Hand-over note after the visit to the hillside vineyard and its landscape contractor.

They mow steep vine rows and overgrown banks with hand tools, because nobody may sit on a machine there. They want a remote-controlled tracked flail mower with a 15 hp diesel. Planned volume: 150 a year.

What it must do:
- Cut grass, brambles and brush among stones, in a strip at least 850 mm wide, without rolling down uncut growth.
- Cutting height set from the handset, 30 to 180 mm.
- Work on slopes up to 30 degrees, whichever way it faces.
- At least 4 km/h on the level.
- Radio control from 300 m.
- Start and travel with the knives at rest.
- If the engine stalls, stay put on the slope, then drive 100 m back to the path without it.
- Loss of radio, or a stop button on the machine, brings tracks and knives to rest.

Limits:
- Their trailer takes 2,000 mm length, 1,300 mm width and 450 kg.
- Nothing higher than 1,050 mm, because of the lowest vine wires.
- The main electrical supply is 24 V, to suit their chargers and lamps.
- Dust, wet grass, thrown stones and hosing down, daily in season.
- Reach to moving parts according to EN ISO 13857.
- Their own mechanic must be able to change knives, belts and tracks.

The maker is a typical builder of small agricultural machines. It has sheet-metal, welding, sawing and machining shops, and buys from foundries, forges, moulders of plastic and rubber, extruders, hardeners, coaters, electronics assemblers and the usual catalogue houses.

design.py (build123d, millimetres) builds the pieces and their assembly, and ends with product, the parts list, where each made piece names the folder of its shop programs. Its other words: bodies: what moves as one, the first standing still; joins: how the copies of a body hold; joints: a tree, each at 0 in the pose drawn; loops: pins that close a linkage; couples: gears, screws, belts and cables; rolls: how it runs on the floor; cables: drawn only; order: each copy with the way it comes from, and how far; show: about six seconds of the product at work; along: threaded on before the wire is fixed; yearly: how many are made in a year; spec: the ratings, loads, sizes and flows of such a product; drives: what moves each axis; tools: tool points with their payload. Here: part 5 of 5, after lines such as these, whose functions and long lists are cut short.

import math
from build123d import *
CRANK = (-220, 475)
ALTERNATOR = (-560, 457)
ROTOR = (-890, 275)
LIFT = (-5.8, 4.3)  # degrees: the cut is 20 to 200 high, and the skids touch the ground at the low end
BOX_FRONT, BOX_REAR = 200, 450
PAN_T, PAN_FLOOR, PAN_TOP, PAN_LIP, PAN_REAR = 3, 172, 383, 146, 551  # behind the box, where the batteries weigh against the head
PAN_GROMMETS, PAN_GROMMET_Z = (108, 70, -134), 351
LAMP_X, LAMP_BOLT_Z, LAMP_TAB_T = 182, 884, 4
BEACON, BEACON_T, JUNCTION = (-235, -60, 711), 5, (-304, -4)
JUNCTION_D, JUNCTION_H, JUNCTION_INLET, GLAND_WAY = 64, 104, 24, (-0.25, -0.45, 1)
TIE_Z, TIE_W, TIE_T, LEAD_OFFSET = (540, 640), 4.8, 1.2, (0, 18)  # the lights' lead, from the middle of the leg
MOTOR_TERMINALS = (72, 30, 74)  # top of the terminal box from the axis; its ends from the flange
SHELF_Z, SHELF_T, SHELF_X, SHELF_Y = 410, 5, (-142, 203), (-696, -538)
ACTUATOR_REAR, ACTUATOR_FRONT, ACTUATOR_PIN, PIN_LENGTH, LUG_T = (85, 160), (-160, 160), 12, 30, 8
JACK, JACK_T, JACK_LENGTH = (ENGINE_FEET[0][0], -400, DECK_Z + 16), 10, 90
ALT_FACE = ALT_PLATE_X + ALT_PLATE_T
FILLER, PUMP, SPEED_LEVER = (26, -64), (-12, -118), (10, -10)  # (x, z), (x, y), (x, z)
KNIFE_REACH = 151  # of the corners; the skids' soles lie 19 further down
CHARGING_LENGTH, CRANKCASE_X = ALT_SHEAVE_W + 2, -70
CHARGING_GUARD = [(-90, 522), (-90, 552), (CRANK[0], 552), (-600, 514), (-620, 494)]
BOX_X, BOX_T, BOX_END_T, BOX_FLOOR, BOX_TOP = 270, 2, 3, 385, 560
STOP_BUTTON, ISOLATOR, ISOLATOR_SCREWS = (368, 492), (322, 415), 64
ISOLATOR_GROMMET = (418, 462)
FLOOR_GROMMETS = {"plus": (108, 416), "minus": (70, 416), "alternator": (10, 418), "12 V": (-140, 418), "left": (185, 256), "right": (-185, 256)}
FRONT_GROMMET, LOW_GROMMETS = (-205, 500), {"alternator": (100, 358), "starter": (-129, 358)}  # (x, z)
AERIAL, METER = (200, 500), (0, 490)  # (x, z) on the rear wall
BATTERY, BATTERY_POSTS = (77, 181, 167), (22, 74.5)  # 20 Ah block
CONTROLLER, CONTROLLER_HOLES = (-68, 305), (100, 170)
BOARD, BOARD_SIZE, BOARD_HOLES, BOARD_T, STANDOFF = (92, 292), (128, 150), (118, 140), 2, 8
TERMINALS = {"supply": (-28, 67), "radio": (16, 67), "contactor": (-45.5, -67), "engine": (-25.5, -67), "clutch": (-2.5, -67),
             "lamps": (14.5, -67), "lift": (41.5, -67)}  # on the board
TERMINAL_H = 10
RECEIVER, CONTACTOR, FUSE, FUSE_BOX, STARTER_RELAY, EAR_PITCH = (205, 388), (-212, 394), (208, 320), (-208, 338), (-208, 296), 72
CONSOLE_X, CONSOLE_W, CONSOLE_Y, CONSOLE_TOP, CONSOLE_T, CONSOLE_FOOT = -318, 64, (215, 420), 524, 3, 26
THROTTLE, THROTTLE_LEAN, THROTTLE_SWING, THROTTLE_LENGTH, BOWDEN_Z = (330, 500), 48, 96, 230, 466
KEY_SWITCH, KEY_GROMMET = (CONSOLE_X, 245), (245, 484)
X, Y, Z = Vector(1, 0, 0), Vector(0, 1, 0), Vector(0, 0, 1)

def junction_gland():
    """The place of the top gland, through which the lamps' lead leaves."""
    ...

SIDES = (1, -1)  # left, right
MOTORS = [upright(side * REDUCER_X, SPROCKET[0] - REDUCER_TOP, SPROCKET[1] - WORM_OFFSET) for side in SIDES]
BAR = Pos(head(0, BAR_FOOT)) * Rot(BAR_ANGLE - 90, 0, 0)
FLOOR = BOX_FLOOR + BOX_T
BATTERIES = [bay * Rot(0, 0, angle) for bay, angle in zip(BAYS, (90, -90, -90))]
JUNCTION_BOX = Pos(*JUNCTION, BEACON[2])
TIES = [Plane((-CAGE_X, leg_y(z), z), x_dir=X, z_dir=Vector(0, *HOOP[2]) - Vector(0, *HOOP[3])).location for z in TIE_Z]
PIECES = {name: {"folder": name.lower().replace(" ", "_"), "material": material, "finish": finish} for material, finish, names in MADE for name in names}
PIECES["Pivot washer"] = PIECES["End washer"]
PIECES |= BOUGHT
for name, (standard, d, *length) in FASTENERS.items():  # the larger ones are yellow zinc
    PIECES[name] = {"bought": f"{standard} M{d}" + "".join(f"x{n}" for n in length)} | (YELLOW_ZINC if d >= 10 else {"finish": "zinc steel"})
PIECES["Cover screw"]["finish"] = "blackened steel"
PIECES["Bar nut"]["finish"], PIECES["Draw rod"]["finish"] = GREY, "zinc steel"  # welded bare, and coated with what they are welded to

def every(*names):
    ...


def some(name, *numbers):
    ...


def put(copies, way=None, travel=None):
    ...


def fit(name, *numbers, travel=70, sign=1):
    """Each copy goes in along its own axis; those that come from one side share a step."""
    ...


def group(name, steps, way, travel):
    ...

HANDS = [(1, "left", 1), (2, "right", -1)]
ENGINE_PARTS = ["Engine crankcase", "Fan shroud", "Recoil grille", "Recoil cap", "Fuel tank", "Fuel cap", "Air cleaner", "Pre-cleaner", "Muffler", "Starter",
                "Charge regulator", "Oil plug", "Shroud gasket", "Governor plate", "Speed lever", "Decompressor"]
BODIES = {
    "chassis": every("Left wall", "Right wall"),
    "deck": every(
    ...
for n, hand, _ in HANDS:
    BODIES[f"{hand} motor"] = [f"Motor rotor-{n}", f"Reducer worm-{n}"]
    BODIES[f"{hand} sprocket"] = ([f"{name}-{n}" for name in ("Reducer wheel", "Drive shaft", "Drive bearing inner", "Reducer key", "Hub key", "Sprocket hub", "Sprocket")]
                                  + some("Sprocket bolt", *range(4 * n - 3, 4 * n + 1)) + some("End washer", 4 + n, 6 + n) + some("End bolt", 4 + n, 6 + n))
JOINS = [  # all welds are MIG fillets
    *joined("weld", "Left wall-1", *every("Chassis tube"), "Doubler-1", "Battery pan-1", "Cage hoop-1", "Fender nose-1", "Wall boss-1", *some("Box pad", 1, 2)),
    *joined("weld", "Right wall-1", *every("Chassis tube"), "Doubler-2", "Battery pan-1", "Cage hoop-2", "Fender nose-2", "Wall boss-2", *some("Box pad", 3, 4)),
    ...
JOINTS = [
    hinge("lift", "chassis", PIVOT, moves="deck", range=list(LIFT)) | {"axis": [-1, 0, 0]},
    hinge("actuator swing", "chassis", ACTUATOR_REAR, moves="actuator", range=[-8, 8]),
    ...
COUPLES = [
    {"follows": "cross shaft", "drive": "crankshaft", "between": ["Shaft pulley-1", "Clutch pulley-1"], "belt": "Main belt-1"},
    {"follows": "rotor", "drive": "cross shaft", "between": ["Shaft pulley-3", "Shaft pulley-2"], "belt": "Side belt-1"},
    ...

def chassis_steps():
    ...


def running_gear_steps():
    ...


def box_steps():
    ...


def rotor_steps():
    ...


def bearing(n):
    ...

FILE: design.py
def deck_steps():
    frame = [put(every("Deck tube")), put("Keel-1", -Z, 80), put("Deck plate-1", Z, 120), put("Lift arm-1", X, 40), put("Lift arm-2", -X, 40),
             *fit("Arm boss", travel=30), put(["Guard pad-1", "Jack lug-1"], Z, 20), put(every("Shelf cheek"), -Y, 60)]
    shell = [put("Hood-1"), *fit("Hood nut", travel=8), put("Head tube-1", Y, 60), put(["Shaft support-1", "Lashing eye-1"], Y, 80),
             *group("left plate", [put("Left plate-1"), put("Wrap ring-1", -X, 40), put("Bar socket-1", X, 40), *fit("Bar nut", 1, travel=20)], X, 60),
             *group("right plate", [put("Right plate-1"), put("Wrap ring-2", X, 40), put("Bar socket-2", -X, 40), *fit("Bar nut", 2, travel=20)], -X, 60), put("Gusset-1", Z, 100)]
    jockey = [put("Jockey roller-1"), put(["Jockey bearing outer-1", "Jockey bearing inner-1"], X, 30), put(["Jockey bearing outer-2", "Jockey bearing inner-2"], -X, 30)]
    return [
        *frame, *group("head", shell, -Y, 120), put("Shelf-1", Z, 20), put("Alternator bracket-1", Z, 40),
        *group("tray", [put("Guard tray-1"), *fit("Tray nut", travel=8)], Y, 40), *fit("Pivot bush", travel=40),
        *fit("Flap", travel=20), *fit("Flap strip", travel=20), *fit("Flap bolt"), *fit("Flap nut", travel=20), *fit("Rotor bearing bolt", travel=50), *fit("Skid bolt"),
        *group("rotor", rotor_steps(), -Z, 400), bearing(1), bearing(2), *fit("Rotor bearing nut"), *fit("Bearing cap"),
        *[step for n, _, side in HANDS for step in group(f"skid {n}", [put(f"Skid-{n}"), put(f"Skid rib-{n}", Z, 200)], X * side, 60)], *fit("Skid nut"),
        *group("shaft tube", [put("Shaft tube-1"), put("Tube flange-1", -X, 30), put("Tube flange-2", X, 30)], Z, 130), put("Tube shim-1", Z, 130),
        put("Cross shaft-1", -X, 480), *fit("Shaft shim", travel=100), bearing(3), bearing(4), *fit("Shaft bearing bolt"), *fit("Shaft bearing nut", travel=25),
        *group("lever", [put("Jockey lever-1"), put("Jockey post-1", -X, 30)], -X, 60), *fit("Lever bolt"), *fit("Lever nut", travel=140),
        *group("jockey", jockey, -X, 60), *fit("Jockey washer"), *fit("Jockey bolt"),
        put(every("Alternator body", "Alternator rotor"), Y, 170), *fit("Alternator bolt", 2), *fit("Alternator nut", 2, travel=16),
        *fit("Pulley key", travel=20), *fit("Shaft pulley", travel=50), *fit("End washer", 1, 2, 3, travel=20), *fit("End bolt", 1, 2, 3, travel=30),
        put(every(*ENGINE_PARTS, "Crankshaft"), Z, 400), *fit("Engine washer", travel=30), *fit("Engine bolt"), *fit("Engine key", travel=20),
        *fit("Charging pulley", travel=130), put("Charging belt-1") | {"in_place": "wound"}, *fit("Alternator bolt", 1), *fit("Alternator nut", 1, travel=16),
        put(every("Clutch pulley", "Clutch coil"), -X, 110), *fit("Clutch bolt"), *fit("End washer", 4), *fit("End bolt", 4),
        {"group": "jack", "steps": [put("Jack screw-1"), put("Jack nut-1", Y, 60)]}, put("@jack") | {"path": [[0, -JACK_LENGTH, 0], [0, 0, -200]]},
        *[put(belt) | {"in_place": "wound"} for belt in every("Main belt", "Side belt")],
        *group("alternator cover", [put("Alternator cover-1"), put("Alternator end-1", X, 30)], Z, 160), *fit("Alternator screw", travel=30),
        *group("belt guard", [put("Belt guard band-1"), put("Belt guard face-1", -X, 30), put("Belt guard cheek-1", X, 30), put("Guard angle-1", X, 30)], Z, 320),
        *fit("Guard washer", 1, travel=20), *fit("Guard screw", 1, 2, travel=20),
        {"group": "charging guard", "steps": [put("Charging guard band-1"), put("Charging guard face-1", -X, 30), put("Charging guard cheek-1", X, 30)]},
        put("@charging guard") | {"turn": {"at": [0, *CHARGING_GUARD[0]], "axis": [-1, 0, 0], "angle": 8},  # nose up, under the fuel tank
                                  "path": [[0, 0, 55], [0, -350, 0], [0, 0, 300]]},
        *fit("Guard washer", 2, 3, travel=20), *fit("Guard screw", 3, 4, travel=20),
        *group("side guard", [put("Side guard band-1"), put("Side guard face-1", -X, 30), put(every("Guard tab"), X, 70)], -X, 120), *fit("Guard bolt", travel=30),
        *group("top cover", [put("Cover frame-1"), put("Top cover-1", Z, 30)], Z, 40), *fit("Cover screw", travel=30),
        *group("push bar", [put("Push bar-1"), *fit("Bar plug", sign=-1, travel=30)], Plane(BAR).z_dir, 100), *fit("Bar screw", travel=30),
    ]


# Belts and tracks are endless. The charging belt goes on before the clutch, with the alternator swung back on its upper bolt alone.
# The other belts go on with the engine slid forward and the jockey off. A track is laid round its idler and road wheels
# with the sprocket unbolted; that is set into the track and bolted back with the idler let back 9, its nuts still on. All are listed as wound
ORDER = [
    *chassis_steps(), *running_gear_steps(), *box_steps(),
    {"group": "deck", "steps": deck_steps()}, put("@deck") | {"path": [[0, 0, 34], [0, -820, 0]]},
    put(some("Pivot shim", 1, 3), Z, 60), put(some("Pivot shim", 2, 4), Z, 60),
    *fit("Pivot pin", sign=-1, travel=80), *fit("Pivot washer"), *fit("Pivot bolt"), *fit("Boss screw", travel=20),
    *fit("Pivot collar", travel=30), *fit("Collar screw", travel=20),
    put(every("Actuator housing", "Actuator rod"), -Z, 120), *fit("Actuator pin"), *fit("Actuator nut", travel=25),
    *[put(track) | {"in_place": "wound"} for track in every("Track")],
    put(["Lamp housing-1", "Lamp lens-1", "Lamp housing-2", "Lamp lens-2"], -Y, 80), *fit("Lamp bolt", travel=30), *fit("Lamp nut", travel=20),
    put(every("Beacon base", "Beacon dome"), Z, 30), put("Junction box-1") | {"path": [[0, 0, 22], [12, 6, 0], [0, 0, 260]]}, *fit("Beacon nut", travel=25),
    put(every("Cable tie")) | {"in_place": "tied"},
    put("Lid-1", Z, 60), *fit("Lid screw", travel=20), put("Transmitter-1", Z, 40),
]


def on(body, *points):
    """Points of a cable on one body, each as x, y, z and the way the cable runs there."""
    return [[body, [round(c, 1) for c in point[:3]], [round(c, 3) for c in Vector(point[3]).normalized()]] for point in points]


def cable(d, finish, *points, beyond=()):
    return {"d": d, "finish": finish, "through": on("chassis", *points) + list(beyond)}


def terminal(name, aside=0):
    return (BOARD[0] + TERMINALS[name][0] + aside, BOARD[1] + TERMINALS[name][1], FLOOR + STANDOFF + BOARD_T + TERMINAL_H * (name != "radio"))


def stud(unit, dx=0, dy=0, high=30):
    return (unit[0] + dx, unit[1] + dy, FLOOR + high)


def post(n, plus):
    """The lug on a battery's post."""
    return tuple((BATTERIES[n - 1] * Pos(BATTERY_POSTS[0] * (-1 if plus else 1), BATTERY_POSTS[1], BATTERY[2] + 9)).position)


def floor(name, dx=0, dy=0):
    return (FLOOR_GROMMETS[name][0] + dx, FLOOR_GROMMETS[name][1] + dy, FLOOR)


def bridge(start, end, z):
    """Up from one point in the box, across at a height, and down on to another."""
    a, b = Vector(*start[:2], z), Vector(*end[:2], z)
    way, half = (b - a).normalized(), (b - a).length / 2
    rise, fall = min(z - start[2], half), min(z - end[2], half)
    top = [a + way * rise, b - way * fall] if rise + fall < 2 * half - 20 else [a + way * (2 * half * rise / (rise + fall))]
    return [(*start, Z), *[(*p, way) for p in top], (*end, -Z)]


def from_post(n, plus, grommet):
    """From a front post through the pan's wall, below the box's floor."""
    start, end = post(n, plus), (floor(grommet)[0], BOX_REAR - PAN_T, PAN_GROMMET_Z)
    return [(*start, (2 * (end[0] - start[0]), end[1] - start[1], 0)), (*end, -Y)]


def to_stop_button(start, dy, dz):
    x, y, z = BOX_X - BOX_END_T - 44, STOP_BUTTON[0] + dy, STOP_BUTTON[1] + dz
    way = Vector(x - 70 - start[0], y - start[1]).normalized()
    return [(*start, Z), (*(Vector(*start[:2], z) + way * 40), way), (x - 30, y, z, X), (x, y, z, X)]


def out_of_box(start, across_, up):
    """From a terminal to its place in the front grommet."""
    x, z = FRONT_GROMMET[0] + across_, FRONT_GROMMET[1] + up
    return [(*start, Z), (start[0] - 55, 232 - across_, z, -X), (x + 34, 234 - across_, z, -X), (x, BOX_FRONT + 1, z, -Y)]


def to_motor(side, start, dx, dy, z):
    """From the controller through the floor to the motor's terminal box."""
    x, y, _ = hole = floor("left" if side > 0 else "right", dx, dy)
    top, near, far = MOTOR_TERMINALS
    end = MOTORS[side < 0] * Pos(-8 * side + 2 * dx, top, (near + far) / 2 - 2 * dy)
    return [*bridge(start, hole, z), (x, y, BOX_FLOOR - 6, -Z), (*end.position, -Z)]


def under_box(start, grommet, up):
    """From the floor's grommet across the drives' bay, and out through the box's front."""
    x, z = LOW_GROMMETS[grommet]
    return [(*start[:2], BOX_FLOOR - 6, -Z), (start[0] + (x - start[0]) / 5, start[1] - 45, z + up - 14, (x - start[0], -170, 0)), (x, BOX_FRONT + 10, z + up, -Y),
            (x, BOX_FRONT - 4, z + up, -Y)]


def to_alternator(up):
    """Under the deck and up behind the shelf."""
    x, y = ALT_FACE + 90, ALTERNATOR[0] + 40 + up
    return on("deck", (x + 45, 100, 276 + up, (-0.3, -1, -0.7)), (x + 25, 0, 250 + up, -Y), (x + 15, -190, 250 + up, -Y), (x, -420, 250 + up, -Y), (x, y, SHELF_Z - 45, Z),
              (x, y, ALTERNATOR[1] - math.sqrt(60 ** 2 - (y - ALTERNATOR[0]) ** 2), Z))


def through_tie(tie):
    return (*(TIES[tie] * Pos(*LEAD_OFFSET)).position, Plane(TIES[tie]).z_dir)


def to_key_switch(up):
    """Through the box's right end."""
    y, z = KEY_GROMMET[0], KEY_GROMMET[1] + up
    return [(BOX_END_T + 8 - BOX_X, y, z, -X), (KEY_SWITCH[0] + 15, y, z, -X)]


def to_governor(side):
    """A Bowden cable from the hand levers, past the box and along the engine."""
    x, up = CONSOLE_X + 4 * side, 3 * side
    return cable(5, MINUS, (x, THROTTLE[0] - 28, BOWDEN_Z, -Y), (x, CONSOLE_Y[0], BOWDEN_Z, -Y), (-290, 150, 470 + up, (0.7, -1, 0.1)),
                 beyond=on("deck", (-130, -20, 550 + up, (0.5, -1, 0.4)), (-92, -130, 580 + up, -Y), (-90, -330, 578 + up, (0.1, -1, -0.1)),
                           (-64 - up, -396, 530, (0.1, -0.1, -1)), (-54, -368, 458 - 2 * up, (0.3, 1, -0.3))))


# Rails. 24 V: two 12 V 20 Ah blocks, slow fuse 175 A, contactor 200 A; 25 mm2. The drives take 76 A at 28 V rated, 118 A up 30 degrees
#        at 2.7 km/h, and 140 A at the controller's limit. The 28 V 100 A alternator feeds the blocks by its own 125 A fuse and 25 mm2.
#        12 V: the third block, charged by the engine's coil through its regulator; starter 150 A by 16 mm2; solenoid 35 A by a 40 A fuse
#        and the starter relay; fuel valve and that relay's coil, 1.2 A, by a 5 A fuse, the key switch and the stop button's second contact.
#        Each rail's minus has its own pole of the isolator, and they join behind it: it cuts the starter too, and parts the two supplies.
#        Board: 24 V through a 15 A fuse and the stop button's first contact; it draws 9.5 A at most. Each outlet with a coil has a diode.
# Track motors, 2 x 44 A rated and 120 A peak: one channel of the controller each, by three cores of 16 mm2; Hall sensors and
#        brake (24 V 0.6 A) by one lead from the controller's plug.
# Contactor coil, 0.5 A: K1. Fuel valve: K2. Starter relay: K3. Blade clutch, 2.2 A: K4. Lamps and beacon, 1.8 A: K5, by their junction box.
# Lift actuator, 24 V 5 A: K6 and K7 reverse it; its end switches are inside it. The receiver commands the board and the controller.
# The stop button cuts the fuel valve, contactor and clutch by its own contacts, and loss of the radio drops their relays: the track brakes
#        close and the clutch's brake stops the rotor. The receiver must then be armed again from the transmitter.
# A lead with several cores is drawn as one cable. Each bundle is tied fast on both sides of its grommet and along the deck;
#        only the ties on the cage are drawn. Elastic sealant fills the box's grommets round their cables, and lies under the meter's rim
PLUS, MINUS = "red rubber", "black rubber"
HEAVY, STARTING = 10, 8  # outside diameters of 25 and 16 mm2
CORES = [(-4.5, 4.5), (4.5, 4.5), (4.5, -4.5)]  # in a grommet

TO_ISOLATOR = (ISOLATOR[0] - 20, ISOLATOR_GROMMET[0], ISOLATOR_GROMMET[1])
LAMP_PLUG = [(-335, -146, 874, (0, -1, -0.4)), (-335, -172, 865, (0, -1, -0.3))]
LAMP_GLAND = JUNCTION_BOX * junction_gland() * Pos(0, 0, 24)
CABLES = [
    cable(HEAVY, MINUS, (*post(1, False), -X), (*post(2, True), -X)),  # between the two 24 V blocks
    cable(STARTING, MINUS, (*post(3, False), (-1, 0.2, 0.6)), (PAN_GROMMETS[2], BOX_REAR - PAN_T, PAN_GROMMET_Z + 7.8, (0, -1, -0.1)),
          (*floor("12 V", 7.5), Z), (-95, 436, 445, X), (120, 438, 445, X), (TO_ISOLATOR[0] - 50, TO_ISOLATOR[1], TO_ISOLATOR[2] - 7.6, X),
          (TO_ISOLATOR[0], TO_ISOLATOR[1], TO_ISOLATOR[2] - 7.6, X)),  # 12 V block to isolator
    cable(HEAVY, PLUS, *from_post(1, True, "plus"), *bridge(floor("plus"), stud(FUSE, -18), 452)),  # battery to fuses
    cable(HEAVY, PLUS, *bridge(stud(FUSE), stud(CONTACTOR, 14, high=70), 530)),  # 175 A fuse to contactor
    cable(HEAVY, PLUS, *bridge(stud(CONTACTOR, -14, high=70), stud(CONTROLLER, -64, 45), 500)),  # contactor to controller
    cable(HEAVY, MINUS, *from_post(2, False, "minus"), (*floor("minus"), Z), (74, 420, 430, Z), (115, 424, 470, X),
          (TO_ISOLATOR[0] - 50, TO_ISOLATOR[1] + 5.2, TO_ISOLATOR[2], X), (TO_ISOLATOR[0], TO_ISOLATOR[1] + 5.2, TO_ISOLATOR[2], X)),  # battery to isolator
    cable(HEAVY, MINUS, (TO_ISOLATOR[0], TO_ISOLATOR[1] - 5.2, TO_ISOLATOR[2], -X), (TO_ISOLATOR[0] - 60, TO_ISOLATOR[1] - 5.2, TO_ISOLATOR[2], -X),
          (150, 408, 470, -X), (46, 352, 468, (-1, -0.5, 0)), (*stud(CONTROLLER, 64, 26), -Z)),  # isolator to controller
    cable(HEAVY, MINUS, *bridge(stud(FUSE, 18, 10), floor("alternator", 3.5, -5.2), 492), *under_box(floor("alternator", 3.5, -5.2), "alternator", 5.2),
          beyond=to_alternator(5.2)),  # 125 A fuse to alternator, in a black sleeve
    cable(HEAVY, MINUS, *bridge(stud(CONTROLLER, 64, 50), floor("alternator", 3.5, 5.2), 452), *under_box(floor("alternator", 3.5, 5.2), "alternator", -5.2),
          beyond=to_alternator(-5.2)),
    cable(STARTING, MINUS, *bridge(stud(CONTROLLER, 64, 38), floor("alternator", -5.5), 466), *under_box(floor("alternator", -5.5), "starter", -5),
          beyond=on("deck", (-122, 90, 342, (0.1, -1, 0)), (-114, -20, 365, (0, -1, 0.2)), (CRANKCASE_X, -108, 375, X))),  # the engine's earth
    cable(STARTING, PLUS, (*post(3, True), (-1, -0.6, 0)), (-130, 470, PAN_GROMMET_Z, -Y), (-130, 440, PAN_GROMMET_Z, -Y),
          (LOW_GROMMETS["starter"][0], BOX_FRONT, LOW_GROMMETS["starter"][1] + 5, -Y), beyond=on("deck", (-124, 85, 375, (0, -1, 0.6)), (-85, -20, 520, (0.3, -1, 0.8)), (5, -70, 556, X))),  # starter
    cable(4, PLUS, beyond=on("deck", (5, -64, 570, -X), (-72, -120, 625, (-0.2, -1, 0.4)), (-70, -204, 650, -Y))),  # from its stud to the regulator
    cable(6, PLUS, (*post(3, True), (-1, 0, 0)), (-139, 480, PAN_GROMMET_Z, -Y), (-139, BOX_REAR - PAN_T, PAN_GROMMET_Z, -Y),
          *bridge(floor("12 V"), stud(FUSE_BOX, 18, 8), 445)),  # 12 V to its fuses
    cable(3, PLUS, *bridge(stud(FUSE_BOX, 18, 8), stud(FUSE_BOX, 0, 8), 426)),  # on from the 40 A way to the 5 A way
    *[cable(STARTING, MINUS, *to_motor(1, stud(CONTROLLER, 64, -14 - 12 * i), dx, dy, 446 + 10 * i)) for i, (dx, dy) in enumerate(CORES)],
    *[cable(STARTING, MINUS, *to_motor(-1, stud(CONTROLLER, -64, -14 - 12 * i), -dx, dy, 446 + 10 * i)) for i, (dx, dy) in enumerate(CORES)],
    *[cable(6, MINUS, *to_motor(side, stud(CONTROLLER, 24 * side, -82, 22), -4 * side, -4, 482)) for side in SIDES],  # Hall sensors and brakes
    cable(5, MINUS, *bridge(stud(RECEIVER, -19, -20, 26), stud(CONTROLLER, 0, -82, 22), 480)),  # receiver to controller
    cable(6, MINUS, *bridge(stud(RECEIVER, -19, -6, 26), terminal("radio"), 438)),  # receiver to board
    cable(3, MINUS, (AERIAL[0], 438, AERIAL[1], -Y), (215, 398, 475, -Z), (*stud(RECEIVER, 10, 10, 26), -Z)),  # aerial
    cable(4, PLUS, *bridge(stud(CONTACTOR, 14, high=70), stud(FUSE_BOX, -18, 8), 478)),  # contactor's live stud to 15 A fuse
    cable(4, PLUS, *to_stop_button(stud(FUSE_BOX, -18, -8), 8, 12)),  # 24 V on to the stop button
    cable(4, PLUS, *to_stop_button(terminal("supply", 2.5), 8, -4)),  # and on to the board
    cable(4, PLUS, (*stud(FUSE_BOX, 0, -8), Z), (-226, 285, 470, (-0.1, -1, 0.3)), *to_key_switch(-3)),  # 12 V from the 5 A fuse to the key switch
    cable(4, PLUS, *[(*at, -way) for *at, way in to_key_switch(3)[::-1]], (-200, 290, 515, (1, 0.6, 0.2)), (150, STOP_BUTTON[0] - 12, 505, (1, 0.1, -0.1)),
          (BOX_X - BOX_END_T - 44, STOP_BUTTON[0] - 8, STOP_BUTTON[1] + 4, X)),  # from there to the stop button
    cable(4, PLUS, *to_stop_button(terminal("engine"), -8, -12)),  # and on to the board
    cable(4, MINUS, *bridge(stud(CONTROLLER, 64, 14), terminal("supply", -2.5), 438)),  # the board's return
    cable(5, PLUS, *bridge(stud(FUSE_BOX, 18, -8), stud(STARTER_RELAY, 8, -6), 438)),  # 40 A fuse to starter relay
    cable(4, MINUS, *bridge(terminal("engine", 5), stud(STARTER_RELAY, 0, 8), 480)),  # its coil
    cable(4, MINUS, *bridge(stud(STARTER_RELAY, -10, 8), stud(CONTROLLER, 59, 14), 505)),  # and the coil's return
    cable(3, PLUS, (METER[0] - 6, 430, METER[1], -Y), (-70, 350, 470, (-1, -0.4, -0.3)), (*stud(CONTROLLER, -64, 30), -Z)),  # meter
    cable(3, MINUS, (METER[0] + 6, 430, METER[1], -Y), (-14, 380, 470, (0, -1, -1)), (*stud(CONTROLLER, 59, 50), -Z)),
    cable(4, MINUS, (*terminal("contactor"), Z), (10, 262, 438, (-1, 0.7, 0)), (-130, 375, 438, (-1, 0.3, 0)), (CONTACTOR[0] + 26, 382, 425, -X)),  # contactor's coil
    cable(6, MINUS, *out_of_box(terminal("lift"), 5, -6), (-190, 174, 450, -Z), (-150, 172, 310, (1, -0.3, -0.8)),
          beyond=on("actuator", (0, 105, 228, -Y), (0, 63, 228, -Y))),
    cable(4, MINUS, *out_of_box(terminal("engine", -5), 7, 1),
          beyond=on("deck", (-110, 40, 540, (0.4, -1, 0.3)), (-82, -130, 566, -Y), (-82, -290, 596, (0, -1, 0.2)), (PUMP[0] - 14, CRANK[0] + PUMP[1], 599, X))),  # fuel valve
    cable(5, PLUS, (*stud(STARTER_RELAY, -8, -6), Z), (FRONT_GROMMET[0], 250, FRONT_GROMMET[1], -Y), (FRONT_GROMMET[0], BOX_FRONT - 6, FRONT_GROMMET[1], -Y),
          beyond=on("deck", (-90, 30, 555, (0.8, -1, 0.4)), (5, -74, 572, X))),  # starter relay to solenoid
    cable(5, MINUS, *out_of_box(terminal("clutch"), 3, 7), beyond=on("deck", (-135, 20, 500, (0, -1, -0.1)), (-122, -164, 501, -Y))),  # blade clutch
    cable(6, MINUS, *out_of_box(terminal("lamps"), -5, 5), (-300, 150, 496, (-1, -0.6, 0.2)), through_tie(0), through_tie(1),
          (JUNCTION[0], JUNCTION[1] + JUNCTION_D / 2 + 20, BEACON[2] + JUNCTION_INLET, -Y)),  # the lights' lead, to their junction box
    cable(6, MINUS, (*LAMP_GLAND.position, Plane(LAMP_GLAND).z_dir), (-328, -100, 892, (-0.1, -1, 0.1)), LAMP_PLUG[0]),
    cable(12, "yellow plastic", *LAMP_PLUG),  # the lamps' plug
    cable(6, MINUS, LAMP_PLUG[1], (-332, -290, 893, -Y), (-262, -335, 880, (1, 0, -0.6)), (-LAMP_X - 38, -370, 850, -Y)),  # to the right lamp
    cable(6, MINUS, beyond=on("chassis", (38 - LAMP_X, -370, 850, Y), (-100, -350, 895, (1, -0.3, 0.6)), (0, -360, 912, X), (100, -350, 895, (1, 0.3, -0.6)),
                              (LAMP_X - 38, -370, 850, -Y))),  # on to the left lamp
    cable(4, MINUS, (JUNCTION[0] + JUNCTION_D / 2 + 20, JUNCTION[1], BEACON[2] + JUNCTION_INLET, X), (BEACON[0] + 22, BEACON[1] + 45, BEACON[2] + 18, -Y)),  # beacon
    *[to_governor(side) for side in SIDES],  # throttle and engine stop
    cable(5, MINUS, beyond=on("deck", (-124, -385, 760, (-1, 0, -0.6)), (-152, -390, 705, -Z), (-120, -385, 632, (1, 0, -0.7)),
                              (PUMP[0], CRANK[0] + PUMP[1] - 14, 596, (0.5, 1, 0)))),  # fuel hose
    cable(6, "zinc steel", beyond=on("deck", (PUMP[0], CRANK[0] + PUMP[1], CRANK[1] + 152, (-1, 0, 0.3)), (-66, -312, 632, (-0.3, 1, 0.2)), (-70, -284, 720, Z),
                                     (-40, -296, 802, (1, 0, 0.1)), (60, -290, 812, (1, 0.5, 0.2)), (78, -240, 809, (0, 1, -0.4)))),  # injection pipe
]

product = {
    "name": "Radio-controlled tracked flail mower",
    "yearly": 150,
    "pieces": PIECES,
    "bodies": BODIES,
    "joins": JOINS,
    "joints": JOINTS,
    "loops": [{"between": ["actuator rod", "deck"], "at": [0, *ACTUATOR_FRONT], "axis": [1, 0, 0]}],
    "couples": COUPLES,
    "drives": [  # parked on 30 degrees, the worm passes 3 N m back to the 3.5 N m brake; on the level the brakes stop it at 0.5 g at most
        # 850 W at 3000 rpm is 2.7 N m; 20:1 at 82 % gives 44 N m at 150 rpm, or 4.9 km/h. Mowing on the level asks 16 N m, a turn on the spot 63,
        # and 30 degrees straight up 93 N m and 93 A, a duty of some minutes; 120 A give 115 N m.
        *[{"joint": f"{hand} track", "by": [f"Motor stator-{n}", f"Motor rotor-{n}"], "rated": 44, "peak": 115, "speed": 900, "brake": True} for n, hand, _ in HANDS],
        # 10000 N and 3 mm/s on an arm of 225; the deck weighs on it with 5.3 kN, and at rest it bears 20 kN, a bump of 3.8 g
        {"joint": "lift", "by": ["Actuator housing-1", "Actuator rod-1"], "rated": 2250, "peak": 2250, "speed": 0.76, "brake": True},
        # 15 hp at 3600 rpm; the rotor turns at 2880 rpm, and the knives' tips run at 45 m/s
        {"joint": "crankshaft", "by": ["Engine crankcase-1", "Crankshaft-1"], "rated": 29, "peak": 32, "speed": 21600},
    ],
    "tools": [{"on": "Rotor tube-1", "at": [0, ROTOR[0], ROTOR[1] - KNIFE_REACH], "payload_kg": 0}],
    "rolls": {"along": [0, -1, 0], "wheels": [[f"{hand} track", f"Sprocket-{n}"] for n, hand, _ in HANDS]},
    "cables": CABLES,
    "order": ORDER,
    "show": [  # the engine turns anticlockwise, seen from its pulley, so that the knives move forward at the bottom
        {"move": {"lift": LIFT[1], "crankshaft": -360}, "seconds": 1},
        {"move": {"lift": LIFT[0], "crankshaft": -1260}, "seconds": 1.5},
        {"move": {"roll": 600, "crankshaft": -3060}, "seconds": 3, "steady": True},
        {"move": {"lift": 0, "crankshaft": -3600}, "seconds": 1},
    ],
    "spec": {"grams": 370000, "volts": 24,
             "loads": [{"joint": "rotor", "newton_metres": 40}, {"joint": "lift", "newton_metres": 2250},
                       *[{"joint": f"{hand} track", "newton_metres": 115} for _, hand, _ in HANDS]]},
}
